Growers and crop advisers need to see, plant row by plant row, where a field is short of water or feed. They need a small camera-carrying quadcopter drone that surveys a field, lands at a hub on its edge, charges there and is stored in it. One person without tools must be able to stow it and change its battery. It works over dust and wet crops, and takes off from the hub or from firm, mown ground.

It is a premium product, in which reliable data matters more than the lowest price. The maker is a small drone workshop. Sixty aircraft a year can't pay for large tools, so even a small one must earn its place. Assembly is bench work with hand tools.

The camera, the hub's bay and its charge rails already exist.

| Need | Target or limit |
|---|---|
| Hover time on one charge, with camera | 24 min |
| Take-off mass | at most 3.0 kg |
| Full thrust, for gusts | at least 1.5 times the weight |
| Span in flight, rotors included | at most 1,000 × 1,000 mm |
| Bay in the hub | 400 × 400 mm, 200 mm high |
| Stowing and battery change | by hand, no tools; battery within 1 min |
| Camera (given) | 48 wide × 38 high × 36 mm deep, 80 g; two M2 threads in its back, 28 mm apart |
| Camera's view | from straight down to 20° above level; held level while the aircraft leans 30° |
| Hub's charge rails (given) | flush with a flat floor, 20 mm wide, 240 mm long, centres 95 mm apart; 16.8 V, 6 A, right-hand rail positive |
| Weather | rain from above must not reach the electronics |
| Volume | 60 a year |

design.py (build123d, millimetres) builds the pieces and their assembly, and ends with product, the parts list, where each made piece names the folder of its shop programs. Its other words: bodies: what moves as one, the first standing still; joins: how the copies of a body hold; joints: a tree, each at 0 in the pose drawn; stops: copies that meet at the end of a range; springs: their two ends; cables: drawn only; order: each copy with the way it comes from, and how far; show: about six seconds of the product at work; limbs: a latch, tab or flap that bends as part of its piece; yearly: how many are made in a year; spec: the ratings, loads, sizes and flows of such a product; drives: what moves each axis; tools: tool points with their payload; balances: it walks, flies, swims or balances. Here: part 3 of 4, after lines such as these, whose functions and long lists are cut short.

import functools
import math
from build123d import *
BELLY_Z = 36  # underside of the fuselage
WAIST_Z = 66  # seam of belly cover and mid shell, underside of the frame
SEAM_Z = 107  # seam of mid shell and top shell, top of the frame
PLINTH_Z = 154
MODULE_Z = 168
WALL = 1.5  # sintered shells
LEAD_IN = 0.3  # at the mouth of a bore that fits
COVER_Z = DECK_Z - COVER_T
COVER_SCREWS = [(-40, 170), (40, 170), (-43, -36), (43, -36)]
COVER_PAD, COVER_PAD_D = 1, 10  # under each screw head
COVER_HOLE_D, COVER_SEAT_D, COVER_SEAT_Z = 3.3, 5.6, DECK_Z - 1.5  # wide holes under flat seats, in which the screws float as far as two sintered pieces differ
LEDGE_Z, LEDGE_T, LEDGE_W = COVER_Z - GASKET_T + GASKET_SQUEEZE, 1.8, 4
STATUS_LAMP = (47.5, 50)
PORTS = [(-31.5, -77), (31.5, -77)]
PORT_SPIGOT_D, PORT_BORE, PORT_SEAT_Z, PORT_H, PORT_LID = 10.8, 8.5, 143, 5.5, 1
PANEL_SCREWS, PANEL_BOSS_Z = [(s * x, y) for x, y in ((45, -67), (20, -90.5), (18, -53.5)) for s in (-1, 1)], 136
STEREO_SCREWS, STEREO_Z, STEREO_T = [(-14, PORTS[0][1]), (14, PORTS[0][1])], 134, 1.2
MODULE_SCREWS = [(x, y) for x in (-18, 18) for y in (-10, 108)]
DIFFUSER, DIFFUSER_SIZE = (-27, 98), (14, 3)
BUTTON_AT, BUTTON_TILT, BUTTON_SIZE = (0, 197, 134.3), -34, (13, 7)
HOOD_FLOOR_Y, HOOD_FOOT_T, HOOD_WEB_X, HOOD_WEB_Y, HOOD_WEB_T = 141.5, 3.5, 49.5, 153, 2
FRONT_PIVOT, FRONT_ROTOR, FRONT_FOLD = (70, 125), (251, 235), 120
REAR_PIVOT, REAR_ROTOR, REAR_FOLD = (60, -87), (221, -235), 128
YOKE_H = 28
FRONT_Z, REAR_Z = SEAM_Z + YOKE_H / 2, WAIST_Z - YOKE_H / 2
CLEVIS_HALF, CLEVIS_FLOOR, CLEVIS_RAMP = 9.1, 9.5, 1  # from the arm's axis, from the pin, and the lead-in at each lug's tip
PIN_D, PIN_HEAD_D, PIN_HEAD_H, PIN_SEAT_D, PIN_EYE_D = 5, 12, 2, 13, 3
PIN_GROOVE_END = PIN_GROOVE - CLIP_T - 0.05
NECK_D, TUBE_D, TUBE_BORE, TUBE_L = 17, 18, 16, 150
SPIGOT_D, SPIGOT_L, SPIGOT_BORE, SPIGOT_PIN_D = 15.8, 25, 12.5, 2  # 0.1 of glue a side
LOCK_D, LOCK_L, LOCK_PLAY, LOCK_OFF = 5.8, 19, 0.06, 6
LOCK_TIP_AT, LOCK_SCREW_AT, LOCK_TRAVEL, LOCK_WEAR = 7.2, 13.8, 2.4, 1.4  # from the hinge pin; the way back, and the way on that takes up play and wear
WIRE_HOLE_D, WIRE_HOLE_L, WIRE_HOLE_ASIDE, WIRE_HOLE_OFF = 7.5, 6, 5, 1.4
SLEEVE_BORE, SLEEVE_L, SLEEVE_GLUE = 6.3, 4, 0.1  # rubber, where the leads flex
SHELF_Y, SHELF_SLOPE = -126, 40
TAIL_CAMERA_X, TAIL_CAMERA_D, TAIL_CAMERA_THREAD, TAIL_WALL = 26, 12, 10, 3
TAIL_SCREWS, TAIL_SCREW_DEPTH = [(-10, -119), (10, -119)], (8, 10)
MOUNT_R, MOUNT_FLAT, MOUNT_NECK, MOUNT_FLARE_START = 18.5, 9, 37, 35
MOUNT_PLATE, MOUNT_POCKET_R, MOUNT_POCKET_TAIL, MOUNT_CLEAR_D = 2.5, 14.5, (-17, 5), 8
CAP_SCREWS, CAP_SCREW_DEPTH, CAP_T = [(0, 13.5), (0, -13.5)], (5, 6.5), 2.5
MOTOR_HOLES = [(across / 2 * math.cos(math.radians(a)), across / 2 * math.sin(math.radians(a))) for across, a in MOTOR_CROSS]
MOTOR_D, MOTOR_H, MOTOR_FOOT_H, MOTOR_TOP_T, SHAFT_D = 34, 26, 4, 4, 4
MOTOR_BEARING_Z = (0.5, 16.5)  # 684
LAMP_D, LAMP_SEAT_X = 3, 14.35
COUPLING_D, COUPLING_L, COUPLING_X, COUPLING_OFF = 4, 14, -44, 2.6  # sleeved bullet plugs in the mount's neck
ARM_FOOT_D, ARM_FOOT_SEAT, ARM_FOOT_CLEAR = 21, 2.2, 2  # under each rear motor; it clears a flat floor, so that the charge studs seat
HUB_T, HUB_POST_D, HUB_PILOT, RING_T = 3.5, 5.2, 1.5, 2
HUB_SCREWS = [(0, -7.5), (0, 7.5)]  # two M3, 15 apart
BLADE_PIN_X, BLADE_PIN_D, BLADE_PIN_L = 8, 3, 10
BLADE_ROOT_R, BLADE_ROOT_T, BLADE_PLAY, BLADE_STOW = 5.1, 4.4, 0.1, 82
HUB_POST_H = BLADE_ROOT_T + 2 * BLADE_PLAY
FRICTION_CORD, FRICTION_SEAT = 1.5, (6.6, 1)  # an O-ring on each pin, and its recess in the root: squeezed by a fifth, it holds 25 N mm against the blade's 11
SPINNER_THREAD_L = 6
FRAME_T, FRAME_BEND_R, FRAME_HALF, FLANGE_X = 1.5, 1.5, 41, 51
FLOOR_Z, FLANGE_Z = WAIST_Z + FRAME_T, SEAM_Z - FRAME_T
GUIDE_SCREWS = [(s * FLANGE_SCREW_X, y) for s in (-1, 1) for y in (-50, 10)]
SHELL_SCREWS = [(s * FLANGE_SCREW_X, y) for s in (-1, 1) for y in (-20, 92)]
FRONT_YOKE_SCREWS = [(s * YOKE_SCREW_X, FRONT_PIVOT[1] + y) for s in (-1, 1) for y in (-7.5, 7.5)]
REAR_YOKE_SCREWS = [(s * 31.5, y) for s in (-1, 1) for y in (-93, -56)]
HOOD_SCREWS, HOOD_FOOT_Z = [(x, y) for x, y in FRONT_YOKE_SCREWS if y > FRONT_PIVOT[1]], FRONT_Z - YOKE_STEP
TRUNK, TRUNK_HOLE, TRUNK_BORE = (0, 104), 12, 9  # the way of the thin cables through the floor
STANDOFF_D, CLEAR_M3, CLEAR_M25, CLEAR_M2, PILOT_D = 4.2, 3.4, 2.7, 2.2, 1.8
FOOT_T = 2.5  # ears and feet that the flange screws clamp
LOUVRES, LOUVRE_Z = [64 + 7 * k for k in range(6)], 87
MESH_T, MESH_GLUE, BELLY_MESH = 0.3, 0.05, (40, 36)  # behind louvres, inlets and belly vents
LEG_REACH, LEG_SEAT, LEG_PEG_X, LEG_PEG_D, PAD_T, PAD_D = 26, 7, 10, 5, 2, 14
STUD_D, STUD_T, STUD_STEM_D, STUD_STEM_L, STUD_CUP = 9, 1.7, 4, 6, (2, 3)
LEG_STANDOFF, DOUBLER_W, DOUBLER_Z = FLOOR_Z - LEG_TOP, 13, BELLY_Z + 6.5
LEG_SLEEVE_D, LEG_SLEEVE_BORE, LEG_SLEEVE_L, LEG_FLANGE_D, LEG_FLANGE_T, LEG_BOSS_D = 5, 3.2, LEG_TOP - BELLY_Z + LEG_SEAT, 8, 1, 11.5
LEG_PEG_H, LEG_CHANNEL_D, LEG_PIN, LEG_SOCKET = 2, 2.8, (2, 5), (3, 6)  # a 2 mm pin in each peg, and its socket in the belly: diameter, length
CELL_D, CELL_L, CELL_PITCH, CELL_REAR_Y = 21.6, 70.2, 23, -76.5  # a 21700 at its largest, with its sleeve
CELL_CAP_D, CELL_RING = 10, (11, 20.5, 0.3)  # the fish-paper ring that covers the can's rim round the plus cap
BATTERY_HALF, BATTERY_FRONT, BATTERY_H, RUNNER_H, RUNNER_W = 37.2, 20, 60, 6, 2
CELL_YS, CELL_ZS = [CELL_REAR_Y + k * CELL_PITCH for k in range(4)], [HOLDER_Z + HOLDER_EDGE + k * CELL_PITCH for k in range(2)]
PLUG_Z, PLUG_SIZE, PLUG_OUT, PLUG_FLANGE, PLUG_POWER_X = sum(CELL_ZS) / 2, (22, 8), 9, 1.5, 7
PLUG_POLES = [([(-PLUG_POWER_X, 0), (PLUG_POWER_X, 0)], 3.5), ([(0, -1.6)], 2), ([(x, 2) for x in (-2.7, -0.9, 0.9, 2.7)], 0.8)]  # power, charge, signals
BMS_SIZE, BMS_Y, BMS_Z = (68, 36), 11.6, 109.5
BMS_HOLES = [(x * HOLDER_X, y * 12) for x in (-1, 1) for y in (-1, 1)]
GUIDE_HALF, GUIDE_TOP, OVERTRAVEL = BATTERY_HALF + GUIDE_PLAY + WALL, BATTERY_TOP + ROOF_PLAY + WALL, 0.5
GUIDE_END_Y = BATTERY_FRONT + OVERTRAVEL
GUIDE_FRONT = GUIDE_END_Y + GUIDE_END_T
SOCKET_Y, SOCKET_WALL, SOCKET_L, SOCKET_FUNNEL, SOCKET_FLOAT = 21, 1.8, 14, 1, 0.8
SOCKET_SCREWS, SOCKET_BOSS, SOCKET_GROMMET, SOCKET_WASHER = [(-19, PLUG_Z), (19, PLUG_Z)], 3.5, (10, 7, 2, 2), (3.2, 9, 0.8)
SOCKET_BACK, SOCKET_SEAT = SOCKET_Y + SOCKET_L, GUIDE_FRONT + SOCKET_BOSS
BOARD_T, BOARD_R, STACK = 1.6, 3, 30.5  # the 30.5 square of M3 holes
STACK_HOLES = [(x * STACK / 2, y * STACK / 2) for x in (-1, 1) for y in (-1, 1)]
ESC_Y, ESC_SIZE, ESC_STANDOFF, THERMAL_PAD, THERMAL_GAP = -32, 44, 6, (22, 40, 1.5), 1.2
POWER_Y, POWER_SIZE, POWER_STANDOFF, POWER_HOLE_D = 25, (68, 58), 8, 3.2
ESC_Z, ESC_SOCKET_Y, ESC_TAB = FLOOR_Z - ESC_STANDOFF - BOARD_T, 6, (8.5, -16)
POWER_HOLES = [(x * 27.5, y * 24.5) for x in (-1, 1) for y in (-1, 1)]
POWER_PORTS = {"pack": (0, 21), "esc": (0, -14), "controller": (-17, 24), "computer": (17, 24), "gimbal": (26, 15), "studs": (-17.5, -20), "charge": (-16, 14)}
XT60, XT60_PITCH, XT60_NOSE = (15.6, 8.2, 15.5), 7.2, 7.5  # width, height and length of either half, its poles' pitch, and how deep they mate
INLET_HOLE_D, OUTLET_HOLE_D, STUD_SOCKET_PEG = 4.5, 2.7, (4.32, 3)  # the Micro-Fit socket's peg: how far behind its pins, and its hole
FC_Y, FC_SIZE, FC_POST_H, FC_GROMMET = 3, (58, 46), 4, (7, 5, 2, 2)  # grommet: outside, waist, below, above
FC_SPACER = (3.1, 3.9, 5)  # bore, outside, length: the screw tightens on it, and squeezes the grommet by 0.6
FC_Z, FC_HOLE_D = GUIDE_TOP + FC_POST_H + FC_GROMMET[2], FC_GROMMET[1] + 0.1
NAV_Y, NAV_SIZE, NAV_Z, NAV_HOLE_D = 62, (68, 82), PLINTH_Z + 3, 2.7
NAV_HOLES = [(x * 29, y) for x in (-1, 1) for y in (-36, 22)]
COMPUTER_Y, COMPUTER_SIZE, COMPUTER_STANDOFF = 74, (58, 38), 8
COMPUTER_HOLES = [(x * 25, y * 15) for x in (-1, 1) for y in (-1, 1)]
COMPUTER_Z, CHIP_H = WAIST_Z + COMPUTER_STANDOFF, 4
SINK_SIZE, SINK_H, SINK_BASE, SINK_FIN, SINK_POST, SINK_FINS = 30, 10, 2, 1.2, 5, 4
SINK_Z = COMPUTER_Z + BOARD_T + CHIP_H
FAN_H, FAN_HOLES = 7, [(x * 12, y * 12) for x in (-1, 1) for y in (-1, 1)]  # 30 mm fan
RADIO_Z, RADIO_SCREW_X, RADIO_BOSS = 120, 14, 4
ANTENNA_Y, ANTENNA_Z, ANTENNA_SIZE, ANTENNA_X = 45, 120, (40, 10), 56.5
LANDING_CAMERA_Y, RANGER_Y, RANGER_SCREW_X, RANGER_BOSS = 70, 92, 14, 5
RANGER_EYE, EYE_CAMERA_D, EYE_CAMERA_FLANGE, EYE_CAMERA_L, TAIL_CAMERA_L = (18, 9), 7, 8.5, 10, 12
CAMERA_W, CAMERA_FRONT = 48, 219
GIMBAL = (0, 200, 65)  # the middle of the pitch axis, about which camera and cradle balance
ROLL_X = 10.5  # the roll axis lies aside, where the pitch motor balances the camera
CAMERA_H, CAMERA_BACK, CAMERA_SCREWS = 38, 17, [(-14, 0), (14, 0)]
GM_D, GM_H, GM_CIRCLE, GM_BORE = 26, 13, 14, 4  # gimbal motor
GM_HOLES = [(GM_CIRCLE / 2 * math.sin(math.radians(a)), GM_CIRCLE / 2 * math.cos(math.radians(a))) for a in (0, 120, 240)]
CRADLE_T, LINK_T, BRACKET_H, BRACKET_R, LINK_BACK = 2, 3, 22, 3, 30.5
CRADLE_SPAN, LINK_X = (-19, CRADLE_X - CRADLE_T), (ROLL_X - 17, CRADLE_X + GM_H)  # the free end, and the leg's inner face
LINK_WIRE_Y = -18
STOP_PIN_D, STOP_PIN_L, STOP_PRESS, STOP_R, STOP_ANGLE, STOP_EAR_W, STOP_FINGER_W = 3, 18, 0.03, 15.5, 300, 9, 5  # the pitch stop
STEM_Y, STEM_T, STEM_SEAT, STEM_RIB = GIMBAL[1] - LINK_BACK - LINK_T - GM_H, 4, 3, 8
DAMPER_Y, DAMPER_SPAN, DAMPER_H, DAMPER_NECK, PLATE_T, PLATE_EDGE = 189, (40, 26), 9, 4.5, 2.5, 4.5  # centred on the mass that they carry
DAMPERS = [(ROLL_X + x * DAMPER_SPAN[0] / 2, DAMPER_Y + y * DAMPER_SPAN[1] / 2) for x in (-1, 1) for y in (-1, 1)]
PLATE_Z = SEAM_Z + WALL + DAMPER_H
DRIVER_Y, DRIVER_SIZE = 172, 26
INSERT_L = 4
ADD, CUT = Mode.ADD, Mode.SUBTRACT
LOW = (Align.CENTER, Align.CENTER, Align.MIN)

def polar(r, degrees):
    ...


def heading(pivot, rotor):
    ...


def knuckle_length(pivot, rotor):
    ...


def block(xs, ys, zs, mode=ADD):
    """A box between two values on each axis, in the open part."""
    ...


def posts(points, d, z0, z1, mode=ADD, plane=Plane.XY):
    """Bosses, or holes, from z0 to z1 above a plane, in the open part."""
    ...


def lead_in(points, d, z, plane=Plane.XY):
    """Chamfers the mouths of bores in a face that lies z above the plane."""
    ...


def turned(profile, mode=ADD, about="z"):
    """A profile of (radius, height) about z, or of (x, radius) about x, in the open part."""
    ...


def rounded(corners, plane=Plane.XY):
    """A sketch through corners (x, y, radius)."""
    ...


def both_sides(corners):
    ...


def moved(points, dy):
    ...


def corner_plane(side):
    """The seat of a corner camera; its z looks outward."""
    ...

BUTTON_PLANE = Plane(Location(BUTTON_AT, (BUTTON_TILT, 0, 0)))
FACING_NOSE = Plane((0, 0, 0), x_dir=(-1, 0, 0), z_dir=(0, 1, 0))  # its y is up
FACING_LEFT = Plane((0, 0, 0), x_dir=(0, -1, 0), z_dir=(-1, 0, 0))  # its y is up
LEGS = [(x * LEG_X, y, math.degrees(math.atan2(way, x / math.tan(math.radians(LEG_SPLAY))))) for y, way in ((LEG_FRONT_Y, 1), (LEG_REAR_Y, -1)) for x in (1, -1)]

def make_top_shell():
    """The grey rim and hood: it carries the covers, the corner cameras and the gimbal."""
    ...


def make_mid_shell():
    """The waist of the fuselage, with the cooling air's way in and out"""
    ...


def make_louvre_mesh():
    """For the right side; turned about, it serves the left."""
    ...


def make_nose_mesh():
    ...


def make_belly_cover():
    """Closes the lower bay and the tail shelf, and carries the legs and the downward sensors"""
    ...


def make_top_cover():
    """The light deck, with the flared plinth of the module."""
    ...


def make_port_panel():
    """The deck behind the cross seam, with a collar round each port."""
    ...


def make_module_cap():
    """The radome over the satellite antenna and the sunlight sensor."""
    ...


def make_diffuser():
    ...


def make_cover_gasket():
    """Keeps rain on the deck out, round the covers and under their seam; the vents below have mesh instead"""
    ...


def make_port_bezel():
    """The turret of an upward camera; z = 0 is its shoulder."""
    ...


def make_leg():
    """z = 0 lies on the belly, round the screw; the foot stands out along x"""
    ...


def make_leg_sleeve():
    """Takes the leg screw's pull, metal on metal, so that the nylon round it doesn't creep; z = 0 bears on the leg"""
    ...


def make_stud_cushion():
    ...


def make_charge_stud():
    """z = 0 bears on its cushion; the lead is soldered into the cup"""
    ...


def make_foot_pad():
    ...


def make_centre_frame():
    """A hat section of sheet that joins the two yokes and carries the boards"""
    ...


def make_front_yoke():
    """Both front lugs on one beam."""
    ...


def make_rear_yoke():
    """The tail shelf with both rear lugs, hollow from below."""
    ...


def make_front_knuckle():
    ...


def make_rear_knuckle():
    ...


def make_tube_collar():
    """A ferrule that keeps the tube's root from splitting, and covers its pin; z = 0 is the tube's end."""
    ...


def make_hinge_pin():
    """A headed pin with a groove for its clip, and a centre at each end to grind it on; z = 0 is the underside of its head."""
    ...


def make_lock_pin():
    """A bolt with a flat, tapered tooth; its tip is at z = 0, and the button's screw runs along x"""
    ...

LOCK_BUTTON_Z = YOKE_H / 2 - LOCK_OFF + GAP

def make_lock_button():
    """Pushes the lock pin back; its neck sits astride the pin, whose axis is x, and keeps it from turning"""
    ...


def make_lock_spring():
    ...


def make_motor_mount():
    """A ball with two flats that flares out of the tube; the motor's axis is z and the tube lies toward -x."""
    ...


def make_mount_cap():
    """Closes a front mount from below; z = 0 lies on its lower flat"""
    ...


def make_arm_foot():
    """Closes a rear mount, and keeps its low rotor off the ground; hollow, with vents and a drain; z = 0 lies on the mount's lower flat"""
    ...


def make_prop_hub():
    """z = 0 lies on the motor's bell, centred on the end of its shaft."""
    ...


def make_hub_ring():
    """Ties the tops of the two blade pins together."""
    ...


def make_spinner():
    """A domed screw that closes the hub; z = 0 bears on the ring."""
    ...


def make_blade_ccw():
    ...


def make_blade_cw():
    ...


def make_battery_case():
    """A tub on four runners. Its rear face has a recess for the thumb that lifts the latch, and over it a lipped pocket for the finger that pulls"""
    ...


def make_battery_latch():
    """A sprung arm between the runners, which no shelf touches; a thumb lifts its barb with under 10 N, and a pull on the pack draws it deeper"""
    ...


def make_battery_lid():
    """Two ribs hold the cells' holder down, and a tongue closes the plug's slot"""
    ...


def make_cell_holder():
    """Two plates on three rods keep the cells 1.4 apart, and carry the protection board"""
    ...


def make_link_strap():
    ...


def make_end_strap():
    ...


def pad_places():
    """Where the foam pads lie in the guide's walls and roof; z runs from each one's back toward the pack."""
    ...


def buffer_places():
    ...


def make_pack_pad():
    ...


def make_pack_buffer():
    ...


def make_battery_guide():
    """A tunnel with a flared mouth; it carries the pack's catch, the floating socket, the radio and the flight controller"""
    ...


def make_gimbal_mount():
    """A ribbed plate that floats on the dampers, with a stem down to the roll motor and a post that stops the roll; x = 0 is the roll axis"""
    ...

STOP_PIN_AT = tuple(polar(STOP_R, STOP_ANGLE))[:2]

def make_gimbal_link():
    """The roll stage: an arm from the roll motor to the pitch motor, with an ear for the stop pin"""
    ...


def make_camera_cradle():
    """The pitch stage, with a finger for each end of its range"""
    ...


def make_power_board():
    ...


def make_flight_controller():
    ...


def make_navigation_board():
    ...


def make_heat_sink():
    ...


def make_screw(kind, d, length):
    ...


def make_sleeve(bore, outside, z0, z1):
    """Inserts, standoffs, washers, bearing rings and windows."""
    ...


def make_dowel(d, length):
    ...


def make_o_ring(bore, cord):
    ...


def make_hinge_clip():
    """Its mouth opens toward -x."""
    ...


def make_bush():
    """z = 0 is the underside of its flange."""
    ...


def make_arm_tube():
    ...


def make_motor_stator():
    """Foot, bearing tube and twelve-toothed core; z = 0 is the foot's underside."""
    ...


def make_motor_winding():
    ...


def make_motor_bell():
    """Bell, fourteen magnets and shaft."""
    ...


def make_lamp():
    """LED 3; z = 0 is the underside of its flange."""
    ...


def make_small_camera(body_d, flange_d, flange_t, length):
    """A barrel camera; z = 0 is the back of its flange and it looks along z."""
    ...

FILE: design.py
def make_stereo_camera():
    """Two board cameras on one strip; z = 0 is its underside."""
    lenses = [(x, 0) for x, _ in PORTS]
    with BuildPart() as camera:
        with BuildSketch():
            RectangleRounded(76, 14, 2)
            with Locations(*[(x, 0) for x, _ in STEREO_SCREWS]):
                Circle(1.2, mode=CUT)
        extrude(amount=STEREO_T)
        with Locations(*lenses):
            Box(10, 10, 4.5, align=LOW)
        posts(lenses, 8, 0, PORT_SEAT_Z + PORT_H - PORT_LID - 1.5 - STEREO_Z)
        block((-4, 4), (2, 6), (0, 4))
    return camera.part


def make_camera():
    """The multispectral camera, about the gimbal's centre."""
    front = CAMERA_FRONT - GIMBAL[1]
    with BuildPart() as camera:
        block((-CAMERA_W / 2, CAMERA_W / 2), (-CAMERA_BACK, front), (-CAMERA_H / 2, CAMERA_H / 2))
        fillet(camera.edges(), 4.5)
        with BuildSketch(FACING_NOSE.offset(front)):
            RectangleRounded(CAMERA_W - 10, CAMERA_H - 10, 3)
        extrude(amount=-2, mode=CUT)
        with Locations((0, 0, CAMERA_H / 2)), GridLocations(4, 1, 8, 1):
            Box(1.5, 20, 2, mode=CUT)
        posts(CAMERA_SCREWS, 2, -CAMERA_BACK, 5 - CAMERA_BACK, CUT, FACING_NOSE)
    return camera.part


def make_camera_lenses():
    """One colour lens and four narrow-band lenses on a black plate."""
    front = CAMERA_FRONT - GIMBAL[1]
    lenses = [([(9.5, 0)], 16), ([(x, z) for x in (-4.5, -13.5) for z in (-6, 6)], 7.5)]
    with BuildPart() as plate:
        with BuildSketch(FACING_NOSE.offset(front - 2)):
            RectangleRounded(CAMERA_W - 10, CAMERA_H - 10, 3)
        extrude(amount=0.8)
        for points, d in lenses:
            posts(points, d, front - 1.2, front, plane=FACING_NOSE)
            posts(points, d - 2.5, front - 0.8, front, CUT, FACING_NOSE)
    return plate.part


def make_gimbal_stator():
    """z = 0 is its foot; the encoder lies in the foot."""
    with BuildPart() as stator:
        turned([(3.05, 0), (GM_D / 2, 0), (GM_D / 2, 3.5), (4.5, 3.5), (4.5, 4.5), (10.5, 4.5), (10.5, 9), (4.5, 9), (4.5, 9.5), (3.05, 9.5)])
        posts(GM_HOLES, 2, 0, 3.5, CUT)
    return stator.part


def make_gimbal_rotor():
    with BuildPart() as rotor:
        turned([(GM_BORE / 2, 0.3), (3, 0.3), (3, 9.5), (10.8, 9.5), (10.8, 4), (GM_D / 2, 4), (GM_D / 2, GM_H - 0.6), (GM_D / 2 - 0.6, GM_H), (GM_BORE / 2, GM_H)])
        posts(GM_HOLES, 2, 9.5, GM_H, CUT)
    return rotor.part


def make_damper():
    """z = 0 lies on the hood's floor; a neck and head pull through each plate."""
    neck, top = DAMPER_NECK / 2, DAMPER_H + PLATE_T
    with BuildPart() as damper:
        turned([(1, -WALL - 1), (neck + 0.4, -WALL - 1), (neck + 0.9, -WALL), (neck, -WALL), (neck, 0), (4, 0), (5, 3), (5, DAMPER_H - 3), (4, DAMPER_H), (neck, DAMPER_H),
                (neck, top), (neck + 0.9, top), (neck + 0.4, top + 1), (1, top + 1)])
    return damper.part


def make_grommet(bore, waist, outside, below, sheet, above):
    """z = 0 is the underside of the sheet that it sits in."""
    with BuildPart() as grommet:
        turned([(bore / 2, -below), (outside / 2, -below), (outside / 2, 0), (waist / 2, 0), (waist / 2, sheet), (outside / 2, sheet), (outside / 2, sheet + above), (bore / 2, sheet + above)])
    return grommet.part


def make_slab(w, l, h):
    """Pads, foil antennas and the like; z = 0 is the underside."""
    with BuildPart() as slab:
        Box(w, l, h, align=LOW)
    return slab.part


def make_module(size, holes, d, parts):
    """A bought board with its chips and sockets (x, y, width, length, height; a negative height stands below)."""
    with BuildPart() as module:
        with BuildSketch():
            RectangleRounded(*size, 2)
        extrude(amount=BOARD_T)
        for x, y, w, l, h in parts:
            block((x - w / 2, x + w / 2), (y - l / 2, y + l / 2), (BOARD_T, BOARD_T + h) if h > 0 else (h, 0))
        if holes:
            posts(holes, d, 0, BOARD_T, CUT)
    return module.part


def make_fan():
    with BuildPart() as fan:
        with BuildSketch():
            RectangleRounded(SINK_SIZE, SINK_SIZE, 2.5)
            Circle(SINK_SIZE / 2 - 1, mode=CUT)
            with Locations(*FAN_HOLES):
                Circle(1.4, mode=CUT)
        extrude(amount=FAN_H)
        posts([(0, 0)], 14, 0, FAN_H - 0.5)
        with PolarLocations(10, 4):
            Box(9, 1.5, 1, align=LOW)
        with Locations((0, 0, 4)), PolarLocations(9.8, 7):
            Box(6.6, 6, 0.7, rotation=(35, 0, 0))
    return fan.part


def make_safety_switch():
    """z = 0 is halfway up its oval button."""
    with BuildPart() as switch:
        with BuildSketch(Plane.XY.offset(-1)):
            SlotOverall(*BUTTON_SIZE)
        extrude(amount=2)
        fillet(switch.edges().group_by(Axis.Z)[-1], 0.7)
        posts([(0, 0)], 6, -6, -1)
    return switch.part


def make_pack_plug():
    """z = 0 lies in the pack's front face; its back is soldered to the protection board."""
    w, h = (v / 2 for v in PLUG_SIZE)
    with BuildPart() as plug:
        block((-w, w), (-h, h), (BMS_Y - BATTERY_FRONT, PLUG_OUT))
        chamfer(plug.edges().group_by(Axis.Z)[-1], 0.8)
        block((-w - PLUG_FLANGE, w + PLUG_FLANGE), (-h - PLUG_FLANGE, h + PLUG_FLANGE), (-WALL - PLUG_FLANGE, -WALL))
        for points, d in PLUG_POLES:
            posts(points, d + 0.1, 0, PLUG_OUT, CUT)
            lead_in(points, d + 0.1, PLUG_OUT)
    return plug.part

def make_bay_socket():
    """z = 0 is its mouth; the funnel lines it up with the plug before the pins enter."""
    (w, h), floor = (v / 2 + 0.15 for v in PLUG_SIZE), GUIDE_END_Y + PLUG_OUT + 0.2 - SOCKET_Y
    ears, flange = [(x, 0) for x, _ in SOCKET_SCREWS], SOCKET_SEAT + SOCKET_GROMMET[2] - SOCKET_Y
    with BuildPart() as socket:
        with BuildSketch():
            Rectangle(*(v + 2 * SOCKET_WALL for v in PLUG_SIZE))
        extrude(amount=SOCKET_L)
        with BuildSketch(Plane.XY.offset(flange)):
            SlotCenterToCenter(2 * ears[1][0], SOCKET_GROMMET[0] + 1)
            with Locations(*ears):
                Circle(SOCKET_GROMMET[1] / 2 + 0.05, mode=CUT)
        extrude(amount=BOARD_T)
        block((-w, w), (-h, h), (0, floor), CUT)
        loft([rounded(both_sides([(w + out, -h - out, 0), (w + out, h + out, 0)]), Plane.XY.offset(z)) for z, out in ((0, SOCKET_FUNNEL), (2 * SOCKET_FUNNEL, 0))], mode=CUT)
        for points, d in PLUG_POLES:
            posts(points, d, 3.5, floor)
    return socket.part


def xt60(male):
    """One half of an XT60 pair, in the open part; z = 0 is its back, and two cut corners key it."""
    (w, h, length), pins = XT60, [(-XT60_PITCH / 2, 0), (XT60_PITCH / 2, 0)]
    keyed = lambda inset, z: rounded([(x * (w / 2 - inset), y * (h / 2 - inset), 2.5 if x > 0 else 0) for x, y in ((1, 1), (-1, 1), (-1, -1), (1, -1))], Plane.XY.offset(z))
    extrude(keyed(0, 0), length if male else length - XT60_NOSE)
    extrude(keyed(0.8 if male else 0.9, length - XT60_NOSE), XT60_NOSE, mode=CUT if male else ADD)
    posts(pins, 3.52 if male else 3.5, length - XT60_NOSE, length - (1 if male else 0), ADD if male else CUT)


def make_power_inlet():
    """XT60, male, upright; z = 0 lies on the board."""
    with BuildPart() as inlet:
        xt60(True)
        posts([(-XT60_PITCH / 2, 0), (XT60_PITCH / 2, 0)], INLET_HOLE_D - 0.2, -BOARD_T - 1, 0)
    return inlet.part


def make_power_outlet():
    """XT60, female, lying; its tails stand out along y."""
    with BuildPart() as outlet:
        xt60(False)
        with Locations((-XT60_PITCH / 2, 0, 0), (XT60_PITCH / 2, 0, 0)):
            Cylinder(OUTLET_HOLE_D / 2 - 0.1, XT60[1] / 2 + BOARD_T + 1, rotation=(-90, 0, 0), align=LOW)
    return outlet.part


def make_lead_plug(male):
    with BuildPart() as plug:
        xt60(male)
    return plug.part


def make_leg_pin():
    """z = 0 is the top of the leg's peg."""
    (d, length), cup = LEG_PIN, LEG_CHANNEL_D / 2 - 0.1
    with BuildPart() as pin:
        turned([(0, -2 * LEG_PEG_H), (cup, -2 * LEG_PEG_H), (cup, 0), (d / 2, 0), (d / 2, length - 1), (0.4, length), (0, length)])
    return pin.part


def make_cell():
    """Its plus cap lies toward +z."""
    r, end, shoulder = CELL_D / 2, CELL_L / 2, CELL_L / 2 - CELL_RING[2]
    with BuildPart() as cell:
        revolve(rounded([(0, -end, 0), (r, -end, 0.5), (r, shoulder, 0.5), (CELL_CAP_D / 2, shoulder, 0), (CELL_CAP_D / 2, end, 0), (0, end, 0)], Plane.XZ), Axis.Z)
    return cell.part


# ================================================================ Where things go


class Arm:
    """One of the four arms. spin is 1 where its rotor turns, and it folds, anticlockwise from above."""

    def __init__(self, number, name, side, front, blades):
        pivot, rotor = (FRONT_PIVOT, FRONT_ROTOR) if front else (REAR_PIVOT, REAR_ROTOR)
        self.number, self.name, self.side, self.front, self.blades = number, name, side, front, blades
        self.way = -1 if front else 1  # the y that it folds toward, and the side of its axis that the lock lies on
        self.spin, self.fold, z = side * self.way, FRONT_FOLD if front else REAR_FOLD, FRONT_Z if front else REAR_Z
        self.heading = 90 - side * (90 - heading(pivot, rotor))
        self.pivot, self.along = Vector(side * pivot[0], pivot[1], z), polar(1, self.heading)
        self.root = Location(self.pivot, (0, 0, self.heading))
        self.tube = self.root * Pos(knuckle_length(pivot, rotor), 0, 0)
        self.mount = self.root * Pos(math.dist(pivot, rotor), 0, 0)
        self.motor = self.mount * Pos(0, 0, MOUNT_FLAT)
        self.bell = Location(self.motor.position, (0, 0, blades))
        self.hub = self.bell * Pos(0, 0, MOTOR_H)
        self.pins = [self.hub * Rot(0, 0, a) * Pos(BLADE_PIN_X, 0, 0) for a in (0, 180)]
        self.lock = Plane(self.pivot + (-side * LOCK_TIP_AT, 0, self.way * LOCK_OFF), x_dir=(0, 0, self.way), z_dir=(-side, 0, 0)).location
        self.button = Plane(self.pivot + (-side * LOCK_SCREW_AT, 0, self.way * LOCK_OFF), x_dir=(side, 0, 0), z_dir=(0, 0, self.way)).location
        self.sleeve = Location(self.pivot + (-side * (CLEVIS_FLOOR + 0.1), self.way * WIRE_HOLE_ASIDE, -self.way * WIRE_HOLE_OFF), (0, -side * 90, 0))
        self.yoke = "Front yoke-1" if front else "Rear yoke-1"
        self.knuckle = f"{'Front' if front else 'Rear'} knuckle-{1 if side > 0 else 2}"

    def own(self, piece, count=1):
        """Its copies of a piece."""
        return [f"{piece}-{(self.number - 1) * count + k + 1}" for k in range(count)]

    def blade(self, k):
        return f"Blade {'CCW' if self.spin > 0 else 'CW'}-{(0 if self.front else 2) + k + 1}"


ARMS = [Arm(1, "front right", 1, True, 20), Arm(2, "front left", -1, True, 0), Arm(3, "rear right", 1, False, 145), Arm(4, "rear left", -1, False, 90)]
FLIP = Rot(180, 0, 0)
NOSEWARD, TAILWARD, LEFTWARD, RIGHTWARD = FACING_NOSE.location, Plane.XZ.location, FACING_LEFT.location, Plane.YZ.location
CENTRE = Pos(*GIMBAL)
POWER_PLACE = Pos(0, POWER_Y, FLOOR_Z - POWER_STANDOFF) * Rot(0, 180, 0)
INLET_PLACE = POWER_PLACE * Pos(*POWER_PORTS["pack"]) * FLIP
OUTLET_PLACE = POWER_PLACE * Plane((*POWER_PORTS["esc"], BOARD_T + XT60[1] / 2), x_dir=(-1, 0, 0), z_dir=(0, -1, 0)).location
MATED = Pos(0, 0, 2 * XT60[2] - XT60_NOSE) * FLIP
ROLL_AXIS = (ROLL_X, *GIMBAL[1:])
ROLL_MOTOR, PITCH_MOTOR = Pos(ROLL_X, STEM_Y, GIMBAL[2]) * NOSEWARD, CENTRE * Pos(LINK_X[1], 0, 0) * LEFTWARD
RADIO_PLACE, RANGER_Z = Pos(0, GUIDE_FRONT + RADIO_BOSS, RADIO_Z) * NOSEWARD, BELLY_Z + WALL + RANGER_BOSS
LEG_PLACES = [Location((x, y, BELLY_Z), (0, 0, turn)) for x, y, turn in LEGS]
CELL_PLACES = [Pos(0, y, z) * (LEFTWARD if k % 2 else RIGHTWARD) for k, y in enumerate(CELL_YS) for z in CELL_ZS]
COUPLINGS = [(y * COUPLING_OFF, z * COUPLING_OFF) for y, z in ((1, 1), (-1, 1), (1, -1), (-1, -1))]  # three phases, then the lamp


def at(points, z, turn=Location(), on=Location()):
    return [on * Pos(x, y, z) * turn for x, y in points]


def strap_place(side, first, last):
    return Pos(side * CELL_L / 2, (CELL_YS[first] + CELL_YS[last]) / 2, PLUG_Z) * (RIGHTWARD if side > 0 else LEFTWARD)


if __name__ == "__main__":
    screw = functools.cache(make_screw)
    sleeve = functools.cache(make_sleeve)
    front_knuckle, rear_knuckle, bush, tube, mount, cap = make_front_knuckle(), make_rear_knuckle(), make_bush(), make_arm_tube(), make_motor_mount(), make_mount_cap()
    hinge_pin, hinge_clip, lock_pin, lock_spring, lamp, collar = make_hinge_pin(), make_hinge_clip(), make_lock_pin(), make_lock_spring(), make_lamp(), make_tube_collar()
    stator, winding, bell, hub, ring, spinner = make_motor_stator(), make_motor_winding(), make_motor_bell(), make_prop_hub(), make_hub_ring(), make_spinner()
    blade_cw, blade_ccw, blade_pin, tube_pin = make_blade_cw(), make_blade_ccw(), make_dowel(BLADE_PIN_D, BLADE_PIN_L), make_dowel(SPIGOT_PIN_D, 4)
    leg, stud, pad, bezel, cell, link_strap, end_strap = make_leg(), make_charge_stud(), make_foot_pad(), make_port_bezel(), make_cell(), make_link_strap(), make_end_strap()
    gimbal_stator, gimbal_rotor, damper, antenna = make_gimbal_stator(), make_gimbal_rotor(), make_damper(), make_slab(*ANTENNA_SIZE, 0.4)
    eye_camera = make_small_camera(EYE_CAMERA_D, EYE_CAMERA_FLANGE, 1.5, EYE_CAMERA_L)
    tail_camera = make_small_camera(TAIL_CAMERA_THREAD, TAIL_CAMERA_D, 3, TAIL_CAMERA_L)
    soft_mount, socket_grommet = (make_grommet(FC_SPACER[1], waist, outside, below, BOARD_T, above) for outside, waist, below, above in (FC_GROMMET, SOCKET_GROMMET))
    lock_button, arm_foot, leg_sleeve, cushion, leg_pin = make_lock_button(), make_arm_foot(), make_leg_sleeve(), make_stud_cushion(), make_leg_pin()
    pack_pad, pack_buffer, coupling, friction_ring = make_pack_pad(), make_pack_buffer(), make_dowel(COUPLING_D, COUPLING_L), make_o_ring(BLADE_PIN_D, FRICTION_CORD)
    esc = make_module((ESC_SIZE, ESC_SIZE), STACK_HOLES, 3.2, [(0, 0, *THERMAL_PAD[:2], ESC_STANDOFF - FRAME_T - THERMAL_GAP), (0, -10, 10, 14, -6),
                      *[(x * ESC_TAB[0], ESC_TAB[1], 5, 8, -1) for x in (-1, 1)], *[(x * (ESC_SIZE / 2 - 2.5), y * ESC_SOCKET_Y, 5, 11, -5) for x in (-1, 1) for y in (-1, 1)]])
    computer = make_module(COMPUTER_SIZE, COMPUTER_HOLES, 3.2, [(0, 0, SINK_SIZE - 2, SINK_SIZE - 2, CHIP_H), *[(0, y * (COMPUTER_SIZE[1] / 2 - 1.5), 42, 3, 3.5) for y in (-1, 1)]])
    radio = make_module((34, 18), [(-RADIO_SCREW_X, 0), (RADIO_SCREW_X, 0)], 2.4, [(0, 0, 20, 16, 3)])
    ranger = make_module((34, 14), [(-RANGER_SCREW_X, 0), (RANGER_SCREW_X, 0)], 2.4, [(0, 0, *RANGER_EYE, BELLY_Z - RANGER_Z), (0, 4, 8, 4, 3)])
    driver = make_module((DRIVER_SIZE, DRIVER_SIZE), [], 0, [(0, 2, 10, 10, 1.2), (0, 2 - DRIVER_SIZE / 2, 22, 4, 3)])
    protection = make_module(BMS_SIZE, BMS_HOLES, 2.4, [(0, 0, 56, 14, 2)])
    motor_bearing, motor_clip = sleeve(SHAFT_D + 0.02, 9, 0, 4), sleeve(3.2, 5.4, -0.1, 0.5)
    louvre_mesh = make_louvre_mesh()

    assembly = Compound(children=[
        Location() * make_centre_frame(),  # Centre frame-1
        Location() * make_front_yoke(),  # Front yoke-1
        Location() * make_rear_yoke(),  # Rear yoke-1
        Location() * make_top_shell(),  # Top shell-1
        Location() * make_mid_shell(),  # Mid shell-1
        Location() * make_belly_cover(),  # Belly cover-1
        Location() * make_top_cover(),  # Top cover-1
        Location() * make_port_panel(),  # Port panel-1
        Location() * make_module_cap(),  # Module cap-1
        Pos(0, 0, LEDGE_Z) * make_cover_gasket(),  # Cover gasket-1
        *[p * louvre_mesh for p in (Location(), Pos(0, LOUVRES[0] + LOUVRES[-1], 0) * Rot(0, 0, 180))],  # Louvre mesh
        Location() * make_nose_mesh(),  # Nose mesh-1
        Pos(0, ESC_Y, BELLY_Z + WALL) * make_slab(*BELLY_MESH, MESH_T),  # Belly mesh-1
        Pos(*DIFFUSER, MODULE_Z - WALL) * Rot(0, 0, 90) * make_diffuser(),  # Diffuser-1
        *[p * bezel for p in at(PORTS, PORT_SEAT_Z)],  # Port bezel
        *[p * sleeve(0, 8.3, -1, 0) for p in at(PORTS, PORT_SEAT_Z + PORT_H - PORT_LID)],  # Port window
        Pos(0, PORTS[0][1], STEREO_Z) * make_stereo_camera(),  # Upward camera-1
        *[corner_plane(side).location * eye_camera for side in (1, -1)],  # Corner camera
        *[Pos(side * TAIL_CAMERA_X, SHELF_Y, REAR_Z) * TAILWARD * tail_camera for side in (1, -1)],  # Tail camera
        Pos(0, LANDING_CAMERA_Y, BELLY_Z) * FLIP * eye_camera,  # Landing camera-1
        Pos(0, RANGER_Y, RANGER_Z) * ranger,  # Rangefinder-1
        BUTTON_PLANE.location * make_safety_switch(),  # Safety switch-1
        Pos(*STATUS_LAMP, COVER_Z - 1) * Rot(0, 0, 90) * lamp,  # Status lamp-1
        *[p * screw("button", 3, 8) for p in at(REAR_YOKE_SCREWS, FLOOR_Z) + at(FRONT_YOKE_SCREWS, FLANGE_Z, FLIP)],  # Yoke screw
        *[p * screw("button", 3, 8) for p in at(GUIDE_SCREWS + SHELL_SCREWS, SEAM_Z + FOOT_T) + at(HOOD_SCREWS, HOOD_FOOT_Z + HOOD_FOOT_T)],  # Shell screw
        *[p * sleeve(3, 4, -INSERT_L, 0) for p in at(GUIDE_SCREWS + SHELL_SCREWS, FLANGE_Z) + at(moved(STACK_HOLES, FC_Y), GUIDE_TOP + FC_POST_H)
          + at(SOCKET_SCREWS, SOCKET_SEAT, on=NOSEWARD)],  # Insert
        *[p * screw("button", 2.5, 6) for p in at(COVER_SCREWS, COVER_SEAT_Z)],  # Cover screw
        *[p * sleeve(2.5, 3.5, -INSERT_L, 0) for p in at(COVER_SCREWS, COVER_Z - COVER_PAD)],  # Cover insert
        *[p * screw("tapping", 2.2, 6.5) for p in at(PANEL_SCREWS, PANEL_BOSS_Z - 2, FLIP)],  # Panel screw
        *[p * screw("tapping", 2.2, 6.5) for p in at(MODULE_SCREWS, PLINTH_Z - 2, FLIP)],  # Module screw
        *[p * screw("tapping", 2.2, 6.5) for p in at(STEREO_SCREWS, STEREO_Z, FLIP) + at(moved(NAV_HOLES, NAV_Y), NAV_Z + BOARD_T)
          + at([(-RANGER_SCREW_X, RANGER_Y), (RANGER_SCREW_X, RANGER_Y)], RANGER_Z + BOARD_T) + at([(-RADIO_SCREW_X, 0), (RADIO_SCREW_X, 0)], BOARD_T, on=RADIO_PLACE)],  # Sensor screw
        *[p * screw("button", 3, 8) for p in at(TAIL_SCREWS, BELLY_Z, FLIP)],  # Belly screw
        *[p * leg for p in LEG_PLACES],  # Leg
        *[p * Pos(LEG_REACH, 0, STUD_T - BELLY_Z) * stud for p in LEG_PLACES],  # Charge stud
        *[p * Pos(LEG_REACH, 0, STUD_T - BELLY_Z) * cushion for p in LEG_PLACES],  # Stud cushion
        *[p * Pos(LEG_PEG_X, 0, LEG_PEG_H) * leg_pin for p in LEG_PLACES],  # Leg pin
        *[p * Pos(LEG_PEG_X, 0, LEG_PEG_H + LEAD_IN) * sleeve(LEG_PIN[0], LEG_SOCKET[0], 0, LEG_SOCKET[1]) for p in LEG_PLACES],  # Leg socket
        *[p * pad for p in [p * Pos(LEG_REACH, 0, -BELLY_Z) for p in LEG_PLACES] + [a.mount * Pos(0, 0, ARM_FOOT_CLEAR - REAR_Z) for a in ARMS if not a.front]],  # Foot pad
        *[p * Pos(0, 0, -LEG_SEAT) * leg_sleeve for p in LEG_PLACES],  # Leg sleeve
        *[p * Pos(0, 0, -LEG_SEAT - LEG_FLANGE_T) * FLIP * screw("cap", 3, 35) for p in LEG_PLACES],  # Leg screw
        *[p * sleeve(3, STANDOFF_D, 0, LEG_STANDOFF) for p in at([(x, y) for x, y, _ in LEGS if y > 0], FLOOR_Z, FLIP)],  # Leg standoff
        *[p * sleeve(3, STANDOFF_D, 0, ESC_STANDOFF) for p in at(moved(STACK_HOLES, ESC_Y), FLOOR_Z, FLIP)],  # Short standoff
        *[p * sleeve(3, STANDOFF_D, 0, POWER_STANDOFF) for p in at(moved(POWER_HOLES, POWER_Y), FLOOR_Z, FLIP) + at(moved(COMPUTER_HOLES, COMPUTER_Y), WAIST_Z)],  # Standoff
        Pos(*TRUNK, WAIST_Z) * make_grommet(TRUNK_BORE, TRUNK_HOLE, 15, 1.2, FRAME_T, 1.2),  # Trunk grommet-1
        Pos(0, ESC_Y, ESC_Z) * esc,  # Speed controller-1
        Pos(0, ESC_Y, WAIST_Z - THERMAL_GAP) * make_slab(*THERMAL_PAD),  # Thermal pad-1
        POWER_PLACE * make_power_board(),  # Power board-1
        INLET_PLACE * make_power_inlet(),  # Power inlet-1
        INLET_PLACE * MATED * make_lead_plug(False),  # Bay plug-1
        OUTLET_PLACE * make_power_outlet(),  # Power outlet-1
        OUTLET_PLACE * MATED * make_lead_plug(True),  # Drive plug-1
        Pos(0, COMPUTER_Y, COMPUTER_Z) * computer,  # Data computer-1
        Pos(0, COMPUTER_Y, SINK_Z) * make_heat_sink(),  # Heat sink-1
        Pos(0, COMPUTER_Y, SINK_Z + SINK_H) * make_fan(),  # Fan-1
        *[p * screw("cap", 2.5, 12) for p in at(moved(FAN_HOLES, COMPUTER_Y), SINK_Z + SINK_H + FAN_H)],  # Fan screw
        *[p * screw("button", 3, 6) for p in at(moved(STACK_HOLES, ESC_Y), ESC_Z, FLIP) + at(POWER_HOLES, BOARD_T, on=POWER_PLACE)
          + at(moved(COMPUTER_HOLES, COMPUTER_Y), COMPUTER_Z + BOARD_T)],  # Board screw
        Pos(0, FC_Y, FC_Z) * make_flight_controller(),  # Flight controller-1
        *[p * soft_mount for p in at(moved(STACK_HOLES, FC_Y), FC_Z)],  # Soft mount
        *[p * sleeve(*FC_SPACER[:2], 0, FC_SPACER[2]) for p in at(moved(STACK_HOLES, FC_Y), GUIDE_TOP + FC_POST_H) + at(SOCKET_SCREWS, SOCKET_SEAT, on=NOSEWARD)],  # Mount spacer
        *[p * screw("button", 3, 10) for p in at(moved(STACK_HOLES, FC_Y), GUIDE_TOP + FC_POST_H + FC_SPACER[2])],  # Controller screw
        Pos(0, NAV_Y, NAV_Z) * make_navigation_board(),  # Navigation board-1
        RADIO_PLACE * radio,  # Radio-1
        *[Pos(side * ANTENNA_X, ANTENNA_Y, ANTENNA_Z) * turn * antenna for side, turn in ((1, LEFTWARD), (-1, RIGHTWARD))],  # Antenna
        Location() * make_battery_guide(),  # Battery guide-1
        *[p * pack_pad for p in pad_places()],  # Pack pad
        *[p * pack_buffer for p in buffer_places()],  # Pack buffer
        Pos(0, SOCKET_Y, PLUG_Z) * NOSEWARD * make_bay_socket(),  # Bay socket-1
        *[p * socket_grommet for p in at(SOCKET_SCREWS, SOCKET_SEAT + SOCKET_GROMMET[2], on=NOSEWARD)],  # Socket grommet
        *[p * sleeve(*SOCKET_WASHER[:2], 0, SOCKET_WASHER[2]) for p in at(SOCKET_SCREWS, SOCKET_SEAT + FC_SPACER[2], on=NOSEWARD)],  # Socket washer
        *[p * screw("button", 3, 10) for p in at(SOCKET_SCREWS, SOCKET_SEAT + FC_SPACER[2] + SOCKET_WASHER[2], on=NOSEWARD)],  # Socket screw
        Location() * make_battery_case(),  # Battery case-1
        Location() * make_battery_lid(),  # Battery lid-1
        Location() * make_battery_latch(),  # Battery latch-1
        Location() * make_cell_holder(),  # Cell holder-1
        *[p * cell for p in CELL_PLACES],  # Cell
        *[p * Pos(0, 0, CELL_L / 2) * sleeve(*CELL_RING[:2], -CELL_RING[2], 0) for p in CELL_PLACES],  # Cell ring
        *[strap_place(*where) * link_strap for where in ((-1, 0, 1), (-1, 2, 3), (1, 1, 2))],  # Link strap
        *[strap_place(1, k, k) * end_strap for k in (0, 3)],  # End strap
        Pos(0, BMS_Y, BMS_Z) * TAILWARD * protection,  # Protection board-1
        *[p * screw("tapping", 2.2, 6.5) for p in at(moved(BMS_HOLES, BMS_Z), BMS_Y, on=NOSEWARD)],  # Pack screw
        Pos(0, BATTERY_FRONT, PLUG_Z) * NOSEWARD * make_pack_plug(),  # Pack plug-1
        Pos(ROLL_X, 0, 0) * make_gimbal_mount(),  # Gimbal mount-1
        *[p * damper for p in at(DAMPERS, SEAM_Z + WALL)],  # Damper
        Pos(ROLL_X, DRIVER_Y, PLATE_Z + PLATE_T) * driver,  # Gimbal driver-1
        *[p * gimbal_stator for p in (ROLL_MOTOR, PITCH_MOTOR)],  # Gimbal stator
        *[p * gimbal_rotor for p in (ROLL_MOTOR, PITCH_MOTOR)],  # Gimbal rotor
        *[p * screw("cap", 2, 6) for p in at(GM_HOLES, -STEM_SEAT, FLIP, ROLL_MOTOR) + at(GM_HOLES, -LINK_T, FLIP, PITCH_MOTOR)],  # Stator screw
        *[p * screw("sunk", 2, 6) for p in at(GM_HOLES, GM_H + LINK_T, on=ROLL_MOTOR)],  # Link screw
        *[p * screw("sunk", 2, 5) for p in at(GM_HOLES, GM_H + CRADLE_T, on=PITCH_MOTOR)],  # Cradle screw
        CENTRE * make_gimbal_link(),  # Gimbal link-1
        *[p * sleeve(GM_BORE - 0.2, GM_BORE + 1 - SLEEVE_GLUE, 0, LINK_T) for p in [ROLL_MOTOR * Pos(0, 0, GM_H)]
          + at([(0, 0), (LINK_WIRE_Y, 0)], LINK_X[1], on=CENTRE * RIGHTWARD)],  # Gimbal sleeve
        CENTRE * make_camera_cradle(),  # Camera cradle-1
        CENTRE * Pos(LINK_X[1] + LINK_T, *STOP_PIN_AT) * LEFTWARD * make_dowel(STOP_PIN_D, STOP_PIN_L),  # Stop pin-1
        CENTRE * make_camera(),  # Camera-1
        CENTRE * make_camera_lenses(),  # Camera lenses-1
        *[p * screw("cap", 2, 6) for p in at(CAMERA_SCREWS, CAMERA_BACK + CRADLE_T, on=CENTRE * TAILWARD)],  # Camera screw
        *[a.root * Rot(90 + 90 * a.spin, 0, 0) * front_knuckle for a in ARMS if a.front],  # Front knuckle
        *[a.root * Rot(90 + 90 * a.spin, 0, 0) * rear_knuckle for a in ARMS if not a.front],  # Rear knuckle
        *[a.root * turn * Pos(0, 0, NECK_D / 2) * bush for a in ARMS for turn in (Location(), FLIP)],  # Bush
        *[Pos(a.pivot) * Pos(0, 0, YOKE_H / 2 - PIN_HEAD_H) * hinge_pin for a in ARMS],  # Hinge pin
        *[Pos(a.pivot) * Pos(0, 0, YOKE_H / 2 - PIN_HEAD_H + PIN_GROOVE_END) * Rot(0, 0, 90 - 90 * a.side) * hinge_clip for a in ARMS],  # Hinge clip
        *[a.lock * lock_pin for a in ARMS],  # Lock pin
        *[a.lock * Pos(0, 0, LOCK_L) * lock_spring for a in ARMS],  # Lock spring
        *[a.button * lock_button for a in ARMS],  # Lock button
        *[a.button * Pos(0, 0, LOCK_BUTTON_Z + FOOT_T) * screw("cap", 2.5, 12) for a in ARMS],  # Lock screw
        *[a.sleeve * sleeve(SLEEVE_BORE, WIRE_HOLE_D - SLEEVE_GLUE, 0, SLEEVE_L) for a in ARMS],  # Lead sleeve
        *[a.tube * tube for a in ARMS],  # Arm tube
        *[a.tube * RIGHTWARD * collar for a in ARMS],  # Tube collar
        *[a.tube * Pos(x, 0, -TUBE_D / 2) * tube_pin for a in ARMS for x in (SPIGOT_L / 2, TUBE_L - SPIGOT_L / 2)],  # Tube pin
        *[a.mount * mount for a in ARMS],  # Motor mount
        *[a.mount * Pos(COUPLING_X, y, z) * RIGHTWARD * coupling for a in ARMS for y, z in COUPLINGS[:3]],  # Phase coupling
        *[a.mount * Pos(COUPLING_X, *COUPLINGS[3]) * RIGHTWARD * coupling for a in ARMS],  # Lamp coupling
        *[a.mount * Pos(0, 0, -MOUNT_FLAT) * cap for a in ARMS if a.front],  # Mount cap
        *[p * screw("cap", 2, 5) for a in ARMS if a.front for p in at(CAP_SCREWS, -MOUNT_FLAT - 1.2, FLIP, a.mount)],  # Cap screw
        *[a.mount * Pos(0, 0, -MOUNT_FLAT) * arm_foot for a in ARMS if not a.front],  # Arm foot
        *[p * screw("cap", 2, 6) for a in ARMS if not a.front for p in at(CAP_SCREWS, -MOUNT_FLAT - ARM_FOOT_SEAT, FLIP, a.mount)],  # Foot screw
        *[a.mount * Pos(LAMP_SEAT_X - 1, 0, 0) * RIGHTWARD * lamp for a in ARMS if a.front],  # Front lamp
        *[a.mount * Pos(LAMP_SEAT_X - 1, 0, 0) * RIGHTWARD * lamp for a in ARMS if not a.front],  # Rear lamp
        *[a.motor * stator for a in ARMS],  # Motor stator
        *[a.motor * winding for a in ARMS],  # Motor winding

        *[a.motor * Pos(0, 0, z) * motor_bearing for a in ARMS for z in MOTOR_BEARING_Z],  # Motor bearing
        *[a.bell * bell for a in ARMS],  # Motor bell
        *[a.bell * motor_clip for a in ARMS],  # Motor clip
        *[p * screw("cap", 3, 6) for a in ARMS for p in at(MOTOR_HOLES, -MOUNT_PLATE, FLIP, a.motor)],  # Motor screw
        *[a.hub * hub for a in ARMS],  # Prop hub
        *[p * screw("sunk", 3, 8) for a in ARMS for p in at(HUB_SCREWS, HUB_T, on=a.hub)],  # Hub screw
        *[p * Pos(0, 0, HUB_T + HUB_POST_H + RING_T - BLADE_PIN_L) * blade_pin for a in ARMS for p in a.pins],  # Blade pin
        *[p * Pos(0, 0, HUB_T + BLADE_ROOT_T / 2) * blade_cw for a in ARMS if a.spin < 0 for p in a.pins],  # Blade CW
        *[p * Pos(0, 0, HUB_T + BLADE_ROOT_T / 2) * blade_ccw for a in ARMS if a.spin > 0 for p in a.pins],  # Blade CCW
        *[p * Pos(0, 0, HUB_T + BLADE_ROOT_T + BLADE_PLAY - FRICTION_SEAT[1] / 2) * friction_ring for a in ARMS for p in a.pins],  # Friction ring
        *[a.hub * Pos(0, 0, HUB_T + HUB_POST_H) * ring for a in ARMS],  # Hub ring
        *[a.hub * Pos(0, 0, HUB_T + HUB_POST_H + RING_T) * spinner for a in ARMS],  # Spinner
    ])


# ================================================================ The product

UP, DOWN, FORE, AFT, RIGHT, LEFT = (0, 0, 1), (0, 0, -1), (0, 1, 0), (0, -1, 0), (1, 0, 0), (-1, 0, 0)
SHELL_GREY, DECK_GREY, MODULE_GREY, DARK = "#8b8d90 paint", "#dcdcdd paint", "#b2b3b5 paint", "#38393b plastic"
OUTRUNNER = "brushless outrunner motor 2812, 12N14P, 470 rpm/V, 14.4 V 18 A"
GIMBAL_MOTOR = "hollow-shaft gimbal motor 2206 with bearings and magnetic encoder, 14.4 V 1 A"
SURVEY_CAMERA = "multispectral camera, green, red, red edge, near infrared and colour, with inertial sensor, 5 V 4 W"


def copies(piece, first, last):
    return [f"{piece}-{k}" for k in range(first, last + 1)]


def spot(place, *point):
    return (place * Pos(*point)).position


def made(name, material, finish, **more):
    return {name: {"folder": name.lower().replace(" ", "_"), "material": material, "finish": finish, **more}}


def bought(name, what, finish=None, grams=None, **more):
    return {name: {"bought": what, **({"finish": finish} if finish else {}), **({"grams": grams} if grams else {}), **more}}


def tapped(points, d, pitch, z0, z1, plane=Plane.XY):
    return [{"male": False, "d": d, "pitch": pitch, "from": plane.from_local_coords((x, y, z0)), "to": plane.from_local_coords((x, y, z1))} for x, y in points]


def stud_thread(d, pitch, z0, z1):
    return [{"male": True, "d": d, "pitch": pitch, "from": [0, 0, z0], "to": [0, 0, z1]}]


PIECES = {
    **made("Centre frame", "aluminium 5052-H32", "aluminium"),
    **made("Front yoke", "aluminium 6061-T6", SHELL_GREY),
    **made("Rear yoke", "aluminium 6061-T6", SHELL_GREY),
    **made("Top shell", "PA12", SHELL_GREY),
    **made("Mid shell", "PA12", SHELL_GREY),
    **made("Belly cover", "PA12", SHELL_GREY),
    **made("Top cover", "PA12", DECK_GREY),
    **made("Port panel", "PA12", DECK_GREY),
    **made("Module cap", "PA12", MODULE_GREY),
    **made("Cover gasket", "foam", "black foam"),
    **made("Diffuser", "acrylic", "white plastic"),
    **made("Port bezel", "aluminium 6061-T6", "#77797c anodised aluminium"),
    **made("Leg", "PA12", DARK),
    **made("Leg sleeve", "aluminium 6061-T6", "aluminium"),
    **made("Charge stud", "brass C360", "gold"),
    **made("Stud cushion", "foam", "black foam"),
    **made("Foot pad", "rubber EPDM", "black rubber"),
    **made("Power board", "FR4", "green"),
    **made("Flight controller", "FR4", "green"),
    **made("Navigation board", "FR4", "green"),
    **made("Heat sink", "aluminium 6063-T6", "aluminium"),
    **made("Battery guide", "PA12", DARK),
    **made("Battery case", "PA12", DARK),
    **made("Battery lid", "PA12", DARK),
    **made("Battery latch", "PA12", DARK),
    **made("Cell holder", "PA12", DARK),
    **made("Pack pad", "foam", "black foam"),
    **made("Pack buffer", "foam", "black foam"),
    **made("Link strap", "steel DC01", "nickel"),  # battery strip, which is sold nickel-plated and so has no coating step
    **made("End strap", "steel DC01", "nickel"),
    **made("Gimbal mount", "PA12", DARK),
    **made("Gimbal link", "aluminium 5052-H32", "#4a4b4e anodised aluminium"),
    **made("Camera cradle", "aluminium 5052-H32", "#4a4b4e anodised aluminium"),
    **made("Front knuckle", "aluminium 7075-T6", "aluminium"),
    **made("Rear knuckle", "aluminium 7075-T6", "aluminium"),
    **made("Tube collar", "aluminium 6061-T6", "#9b9da0 anodised aluminium"),
    **made("Hinge pin", "stainless steel 420", "#8e9093 stainless steel"),
    **made("Lock pin", "stainless steel 420", "stainless steel", threads=tapped([(0, LOCK_SCREW_AT - LOCK_TIP_AT)], 2.5, 0.45, LOCK_D / 2, -LOCK_D / 2, Plane.YZ)),
    **made("Lock button", "PA12", DARK),
    **made("Lock spring", "stainless steel 304", "stainless steel"),
    **made("Motor mount", "aluminium 6061-T6", "aluminium"),
    **made("Mount cap", "PA12", MODULE_GREY),
    **made("Arm foot", "PA12", MODULE_GREY),
    **made("Prop hub", "aluminium 7075-T6", "aluminium", threads=tapped([(0, 0)], 3, 0.5, HUB_T + HUB_POST_H, HUB_PILOT + 0.2)),
    **made("Hub ring", "aluminium 7075-T6", "aluminium"),
    **made("Spinner", "aluminium 7075-T6", "#77797c anodised aluminium", threads=stud_thread(3, 0.5, -RING_T, -RING_T - SPINNER_THREAD_L)),
    **made("Blade CW", "PA6-GF30", "#8e9093 plastic"),
    **made("Blade CCW", "PA6-GF30", "#8e9093 plastic"),
    **bought("Arm tube", "carbon fibre tube 18 x 16 x 150", "#58595c plastic", 12, material="carbon fibre"),
    **bought("Motor stator", OUTRUNNER, "#8b8d90 paint", 30, threads=tapped(MOTOR_HOLES, 3, 0.5, 0, MOTOR_FOOT_H)),
    **bought("Motor winding", OUTRUNNER, "copper", 14),
    **bought("Motor bearing", OUTRUNNER, "steel", 1),
    **bought("Motor bell", OUTRUNNER, "black paint", 33, threads=tapped(HUB_SCREWS, 3, 0.5, MOTOR_H, MOTOR_H - MOTOR_TOP_T)),
    **bought("Motor clip", OUTRUNNER, "steel", 0.1),
    **bought("Gimbal stator", GIMBAL_MOTOR, "black paint", 13, threads=tapped(GM_HOLES, 2, 0.4, 0, 3.5)),
    **bought("Gimbal rotor", GIMBAL_MOTOR, "#4a4b4e paint", 10, threads=tapped(GM_HOLES, 2, 0.4, GM_H, GM_H - 3.5)),
    **bought("Camera", SURVEY_CAMERA, "#a4a5a8 paint", 75, threads=tapped(CAMERA_SCREWS, 2, 0.4, -CAMERA_BACK, 5 - CAMERA_BACK, FACING_NOSE)),
    **bought("Camera lenses", SURVEY_CAMERA, "black plastic", 5),
    **bought("Upward camera", "stereo camera module, 63 mm base, 3.3 V 0.5 W", "black plastic", 7),
    **bought("Corner camera", "fisheye camera module 7 mm, 3.3 V 0.2 W", "black plastic", 1.5),
    **bought("Landing camera", "fisheye camera module 7 mm, 3.3 V 0.2 W", "black plastic", 1.5),
    **bought("Tail camera", "barrel camera module M10 x 0.5, 3.3 V 0.2 W", "black plastic", 3, threads=stud_thread(TAIL_CAMERA_THREAD, 0.5, 0, -6)),
    **bought("Port window", "coated glass window 8.3 x 1", "#101114 glass", 0.1, material="glass"),
    **bought("Louvre mesh", "polyester mesh, 0.25 openings, 0.15 thread, cut to 48 x 23", "black plastic", 0.1),
    **bought("Nose mesh", "polyester mesh, 0.25 openings, 0.15 thread, cut to 68 x 22", "black plastic", 0.2),
    **bought("Belly mesh", "polyester mesh, 0.25 openings, 0.15 thread, cut to 40 x 36", "black plastic", 0.2),
    **bought("Rangefinder", "time-of-flight rangefinder module, 5 V 0.4 W", "black plastic", 5),
    **bought("Speed controller", "four-in-one brushless speed controller, 4 x 30 A, 3S to 6S, with current sensor and lamp outputs", "#1d2a44 plastic", 24),
    **bought("Thermal pad", "silicone thermal pad 22 x 40 x 1.5", "#7fa6c9 rubber", 3, material="silicone"),
    **bought("Data computer", "single-board computer with camera inputs and Wi-Fi, 5 V 6 W", "#1f5a38 plastic", 22),
    **bought("Fan", "fan 30 x 30 x 7, 5 V 0.6 W", "black plastic", 6),
    **bought("Radio", "telemetry and control radio module 2.4 GHz, 5 V 1 W", "#1d2a44 plastic", 5),
    **bought("Antenna", "self-adhesive foil antenna 2.4 GHz", "black plastic", 0.5),
    **bought("Gimbal driver", "two-axis gimbal driver board with an input for the camera's inertial sensor, 14.4 V 2 x 1.5 A", "#1d2a44 plastic", 5),
    **bought("Safety switch", "sealed latching push switch with oval button, 24 V 0.1 A", "white plastic", 1),
    **bought("Cell", "lithium-ion cell 21700, 3.6 V 5 Ah 45 A", "#3f7f5f paint", 71, material="steel DC01"),
    **bought("Cell ring", "self-adhesive fish-paper insulating ring for 21700 cells, 11 x 20.5 x 0.3", "#2f6f5f paint", 0.1, material="card"),
    **bought("Protection board", "4S protection and balancing board with 70 A fuse, thermistor, I2C gauge, enable input and a charge port with ideal diode, 16.8 V 80 A", "#1f5a38 plastic", 18),
    **bought("Pack plug", "battery plug for board mounting, with two power poles, a charge pole and four signal pins, 60 A", "#d9a514 plastic", 7),
    **bought("Bay socket", "floating battery socket with two power poles, a charge pole and four signal pins, 60 A", "#d9a514 plastic", 7),
    **bought("Power inlet", "XT60 connector, male, upright, for board mounting, 60 A", "#d9a514 plastic", 3.5),
    **bought("Power outlet", "XT60PW connector, female, lying, for board mounting, 60 A", "#d9a514 plastic", 3.5),
    **bought("Bay plug", "XT60 plug, female, 60 A", "#d9a514 plastic", 3.5),
    **bought("Drive plug", "XT60 plug, male, 60 A", "#d9a514 plastic", 3.5),
    **bought("Phase coupling", "sleeved 2 mm bullet plug pair, 4 x 14, 20 A", "black plastic", 0.5),
    **bought("Lamp coupling", "round two-pole plug pair, 4 x 14, 1 A", "black plastic", 0.3),
    **bought("Leg pin", "gold-plated 2 mm contact pin with solder cup, 20 A", "gold", 0.3, material="brass C360"),
    **bought("Leg socket", "gold-plated 2 mm contact socket, 3 x 6, 20 A", "gold", 0.2, material="brass C360"),
    **bought("Status lamp", "LED 3", "red plastic"),
    **bought("Rear lamp", "LED 3", "red plastic"),
    **bought("Front lamp", "LED 3", "clear"),
    **bought("Bush", "flanged polymer bush 5 x 6 x 4", "#3b3d3f plastic", 0.1, material="acetal (POM)"),
    **bought("Damper", "silicone gimbal damper 10 x 9", "#d8d8d8 rubber", 0.7, material="silicone"),
    **bought("Soft mount", "silicone board grommet 3.9 x 5", "#3a6ea5 rubber", 0.1, material="silicone"),
    **bought("Mount spacer", "brass spacer 3.1 x 3.9 x 5", "brass", 0.2, material="brass C360"),
    **bought("Socket grommet", "silicone board grommet 3.9 x 7", "#3a6ea5 rubber", 0.4, material="silicone"),
    **bought("Socket washer", "large washer ISO 7093 M3, 3.2 x 9 x 0.8", "stainless steel", 0.3, material="stainless steel 304"),
    **bought("Lead sleeve", "rubber cable sleeve 6.3 x 7.4 x 4", "black rubber", 0.1, material="rubber"),
    **bought("Gimbal sleeve", "rubber cable sleeve 3.8 x 4.9 x 3", "black rubber", 0.1, material="rubber"),
    **bought("Trunk grommet", "rubber grommet 9 x 12", "black rubber", 0.4, material="rubber"),
    **bought("Stop pin", "ISO2338 3x18"),
    **bought("Blade pin", "ISO2338 3x10"),
    **bought("Tube pin", "ISO2338 2x4"),
    **bought("Friction ring", "ORING 3x1.5", "black rubber", material="rubber EPDM"),
    **bought("Hinge clip", "DIN6799 3.2", "stainless steel"),
    **bought("Insert", "INSERT M3x4"),
    **bought("Cover insert", "INSERT M2.5x4"),
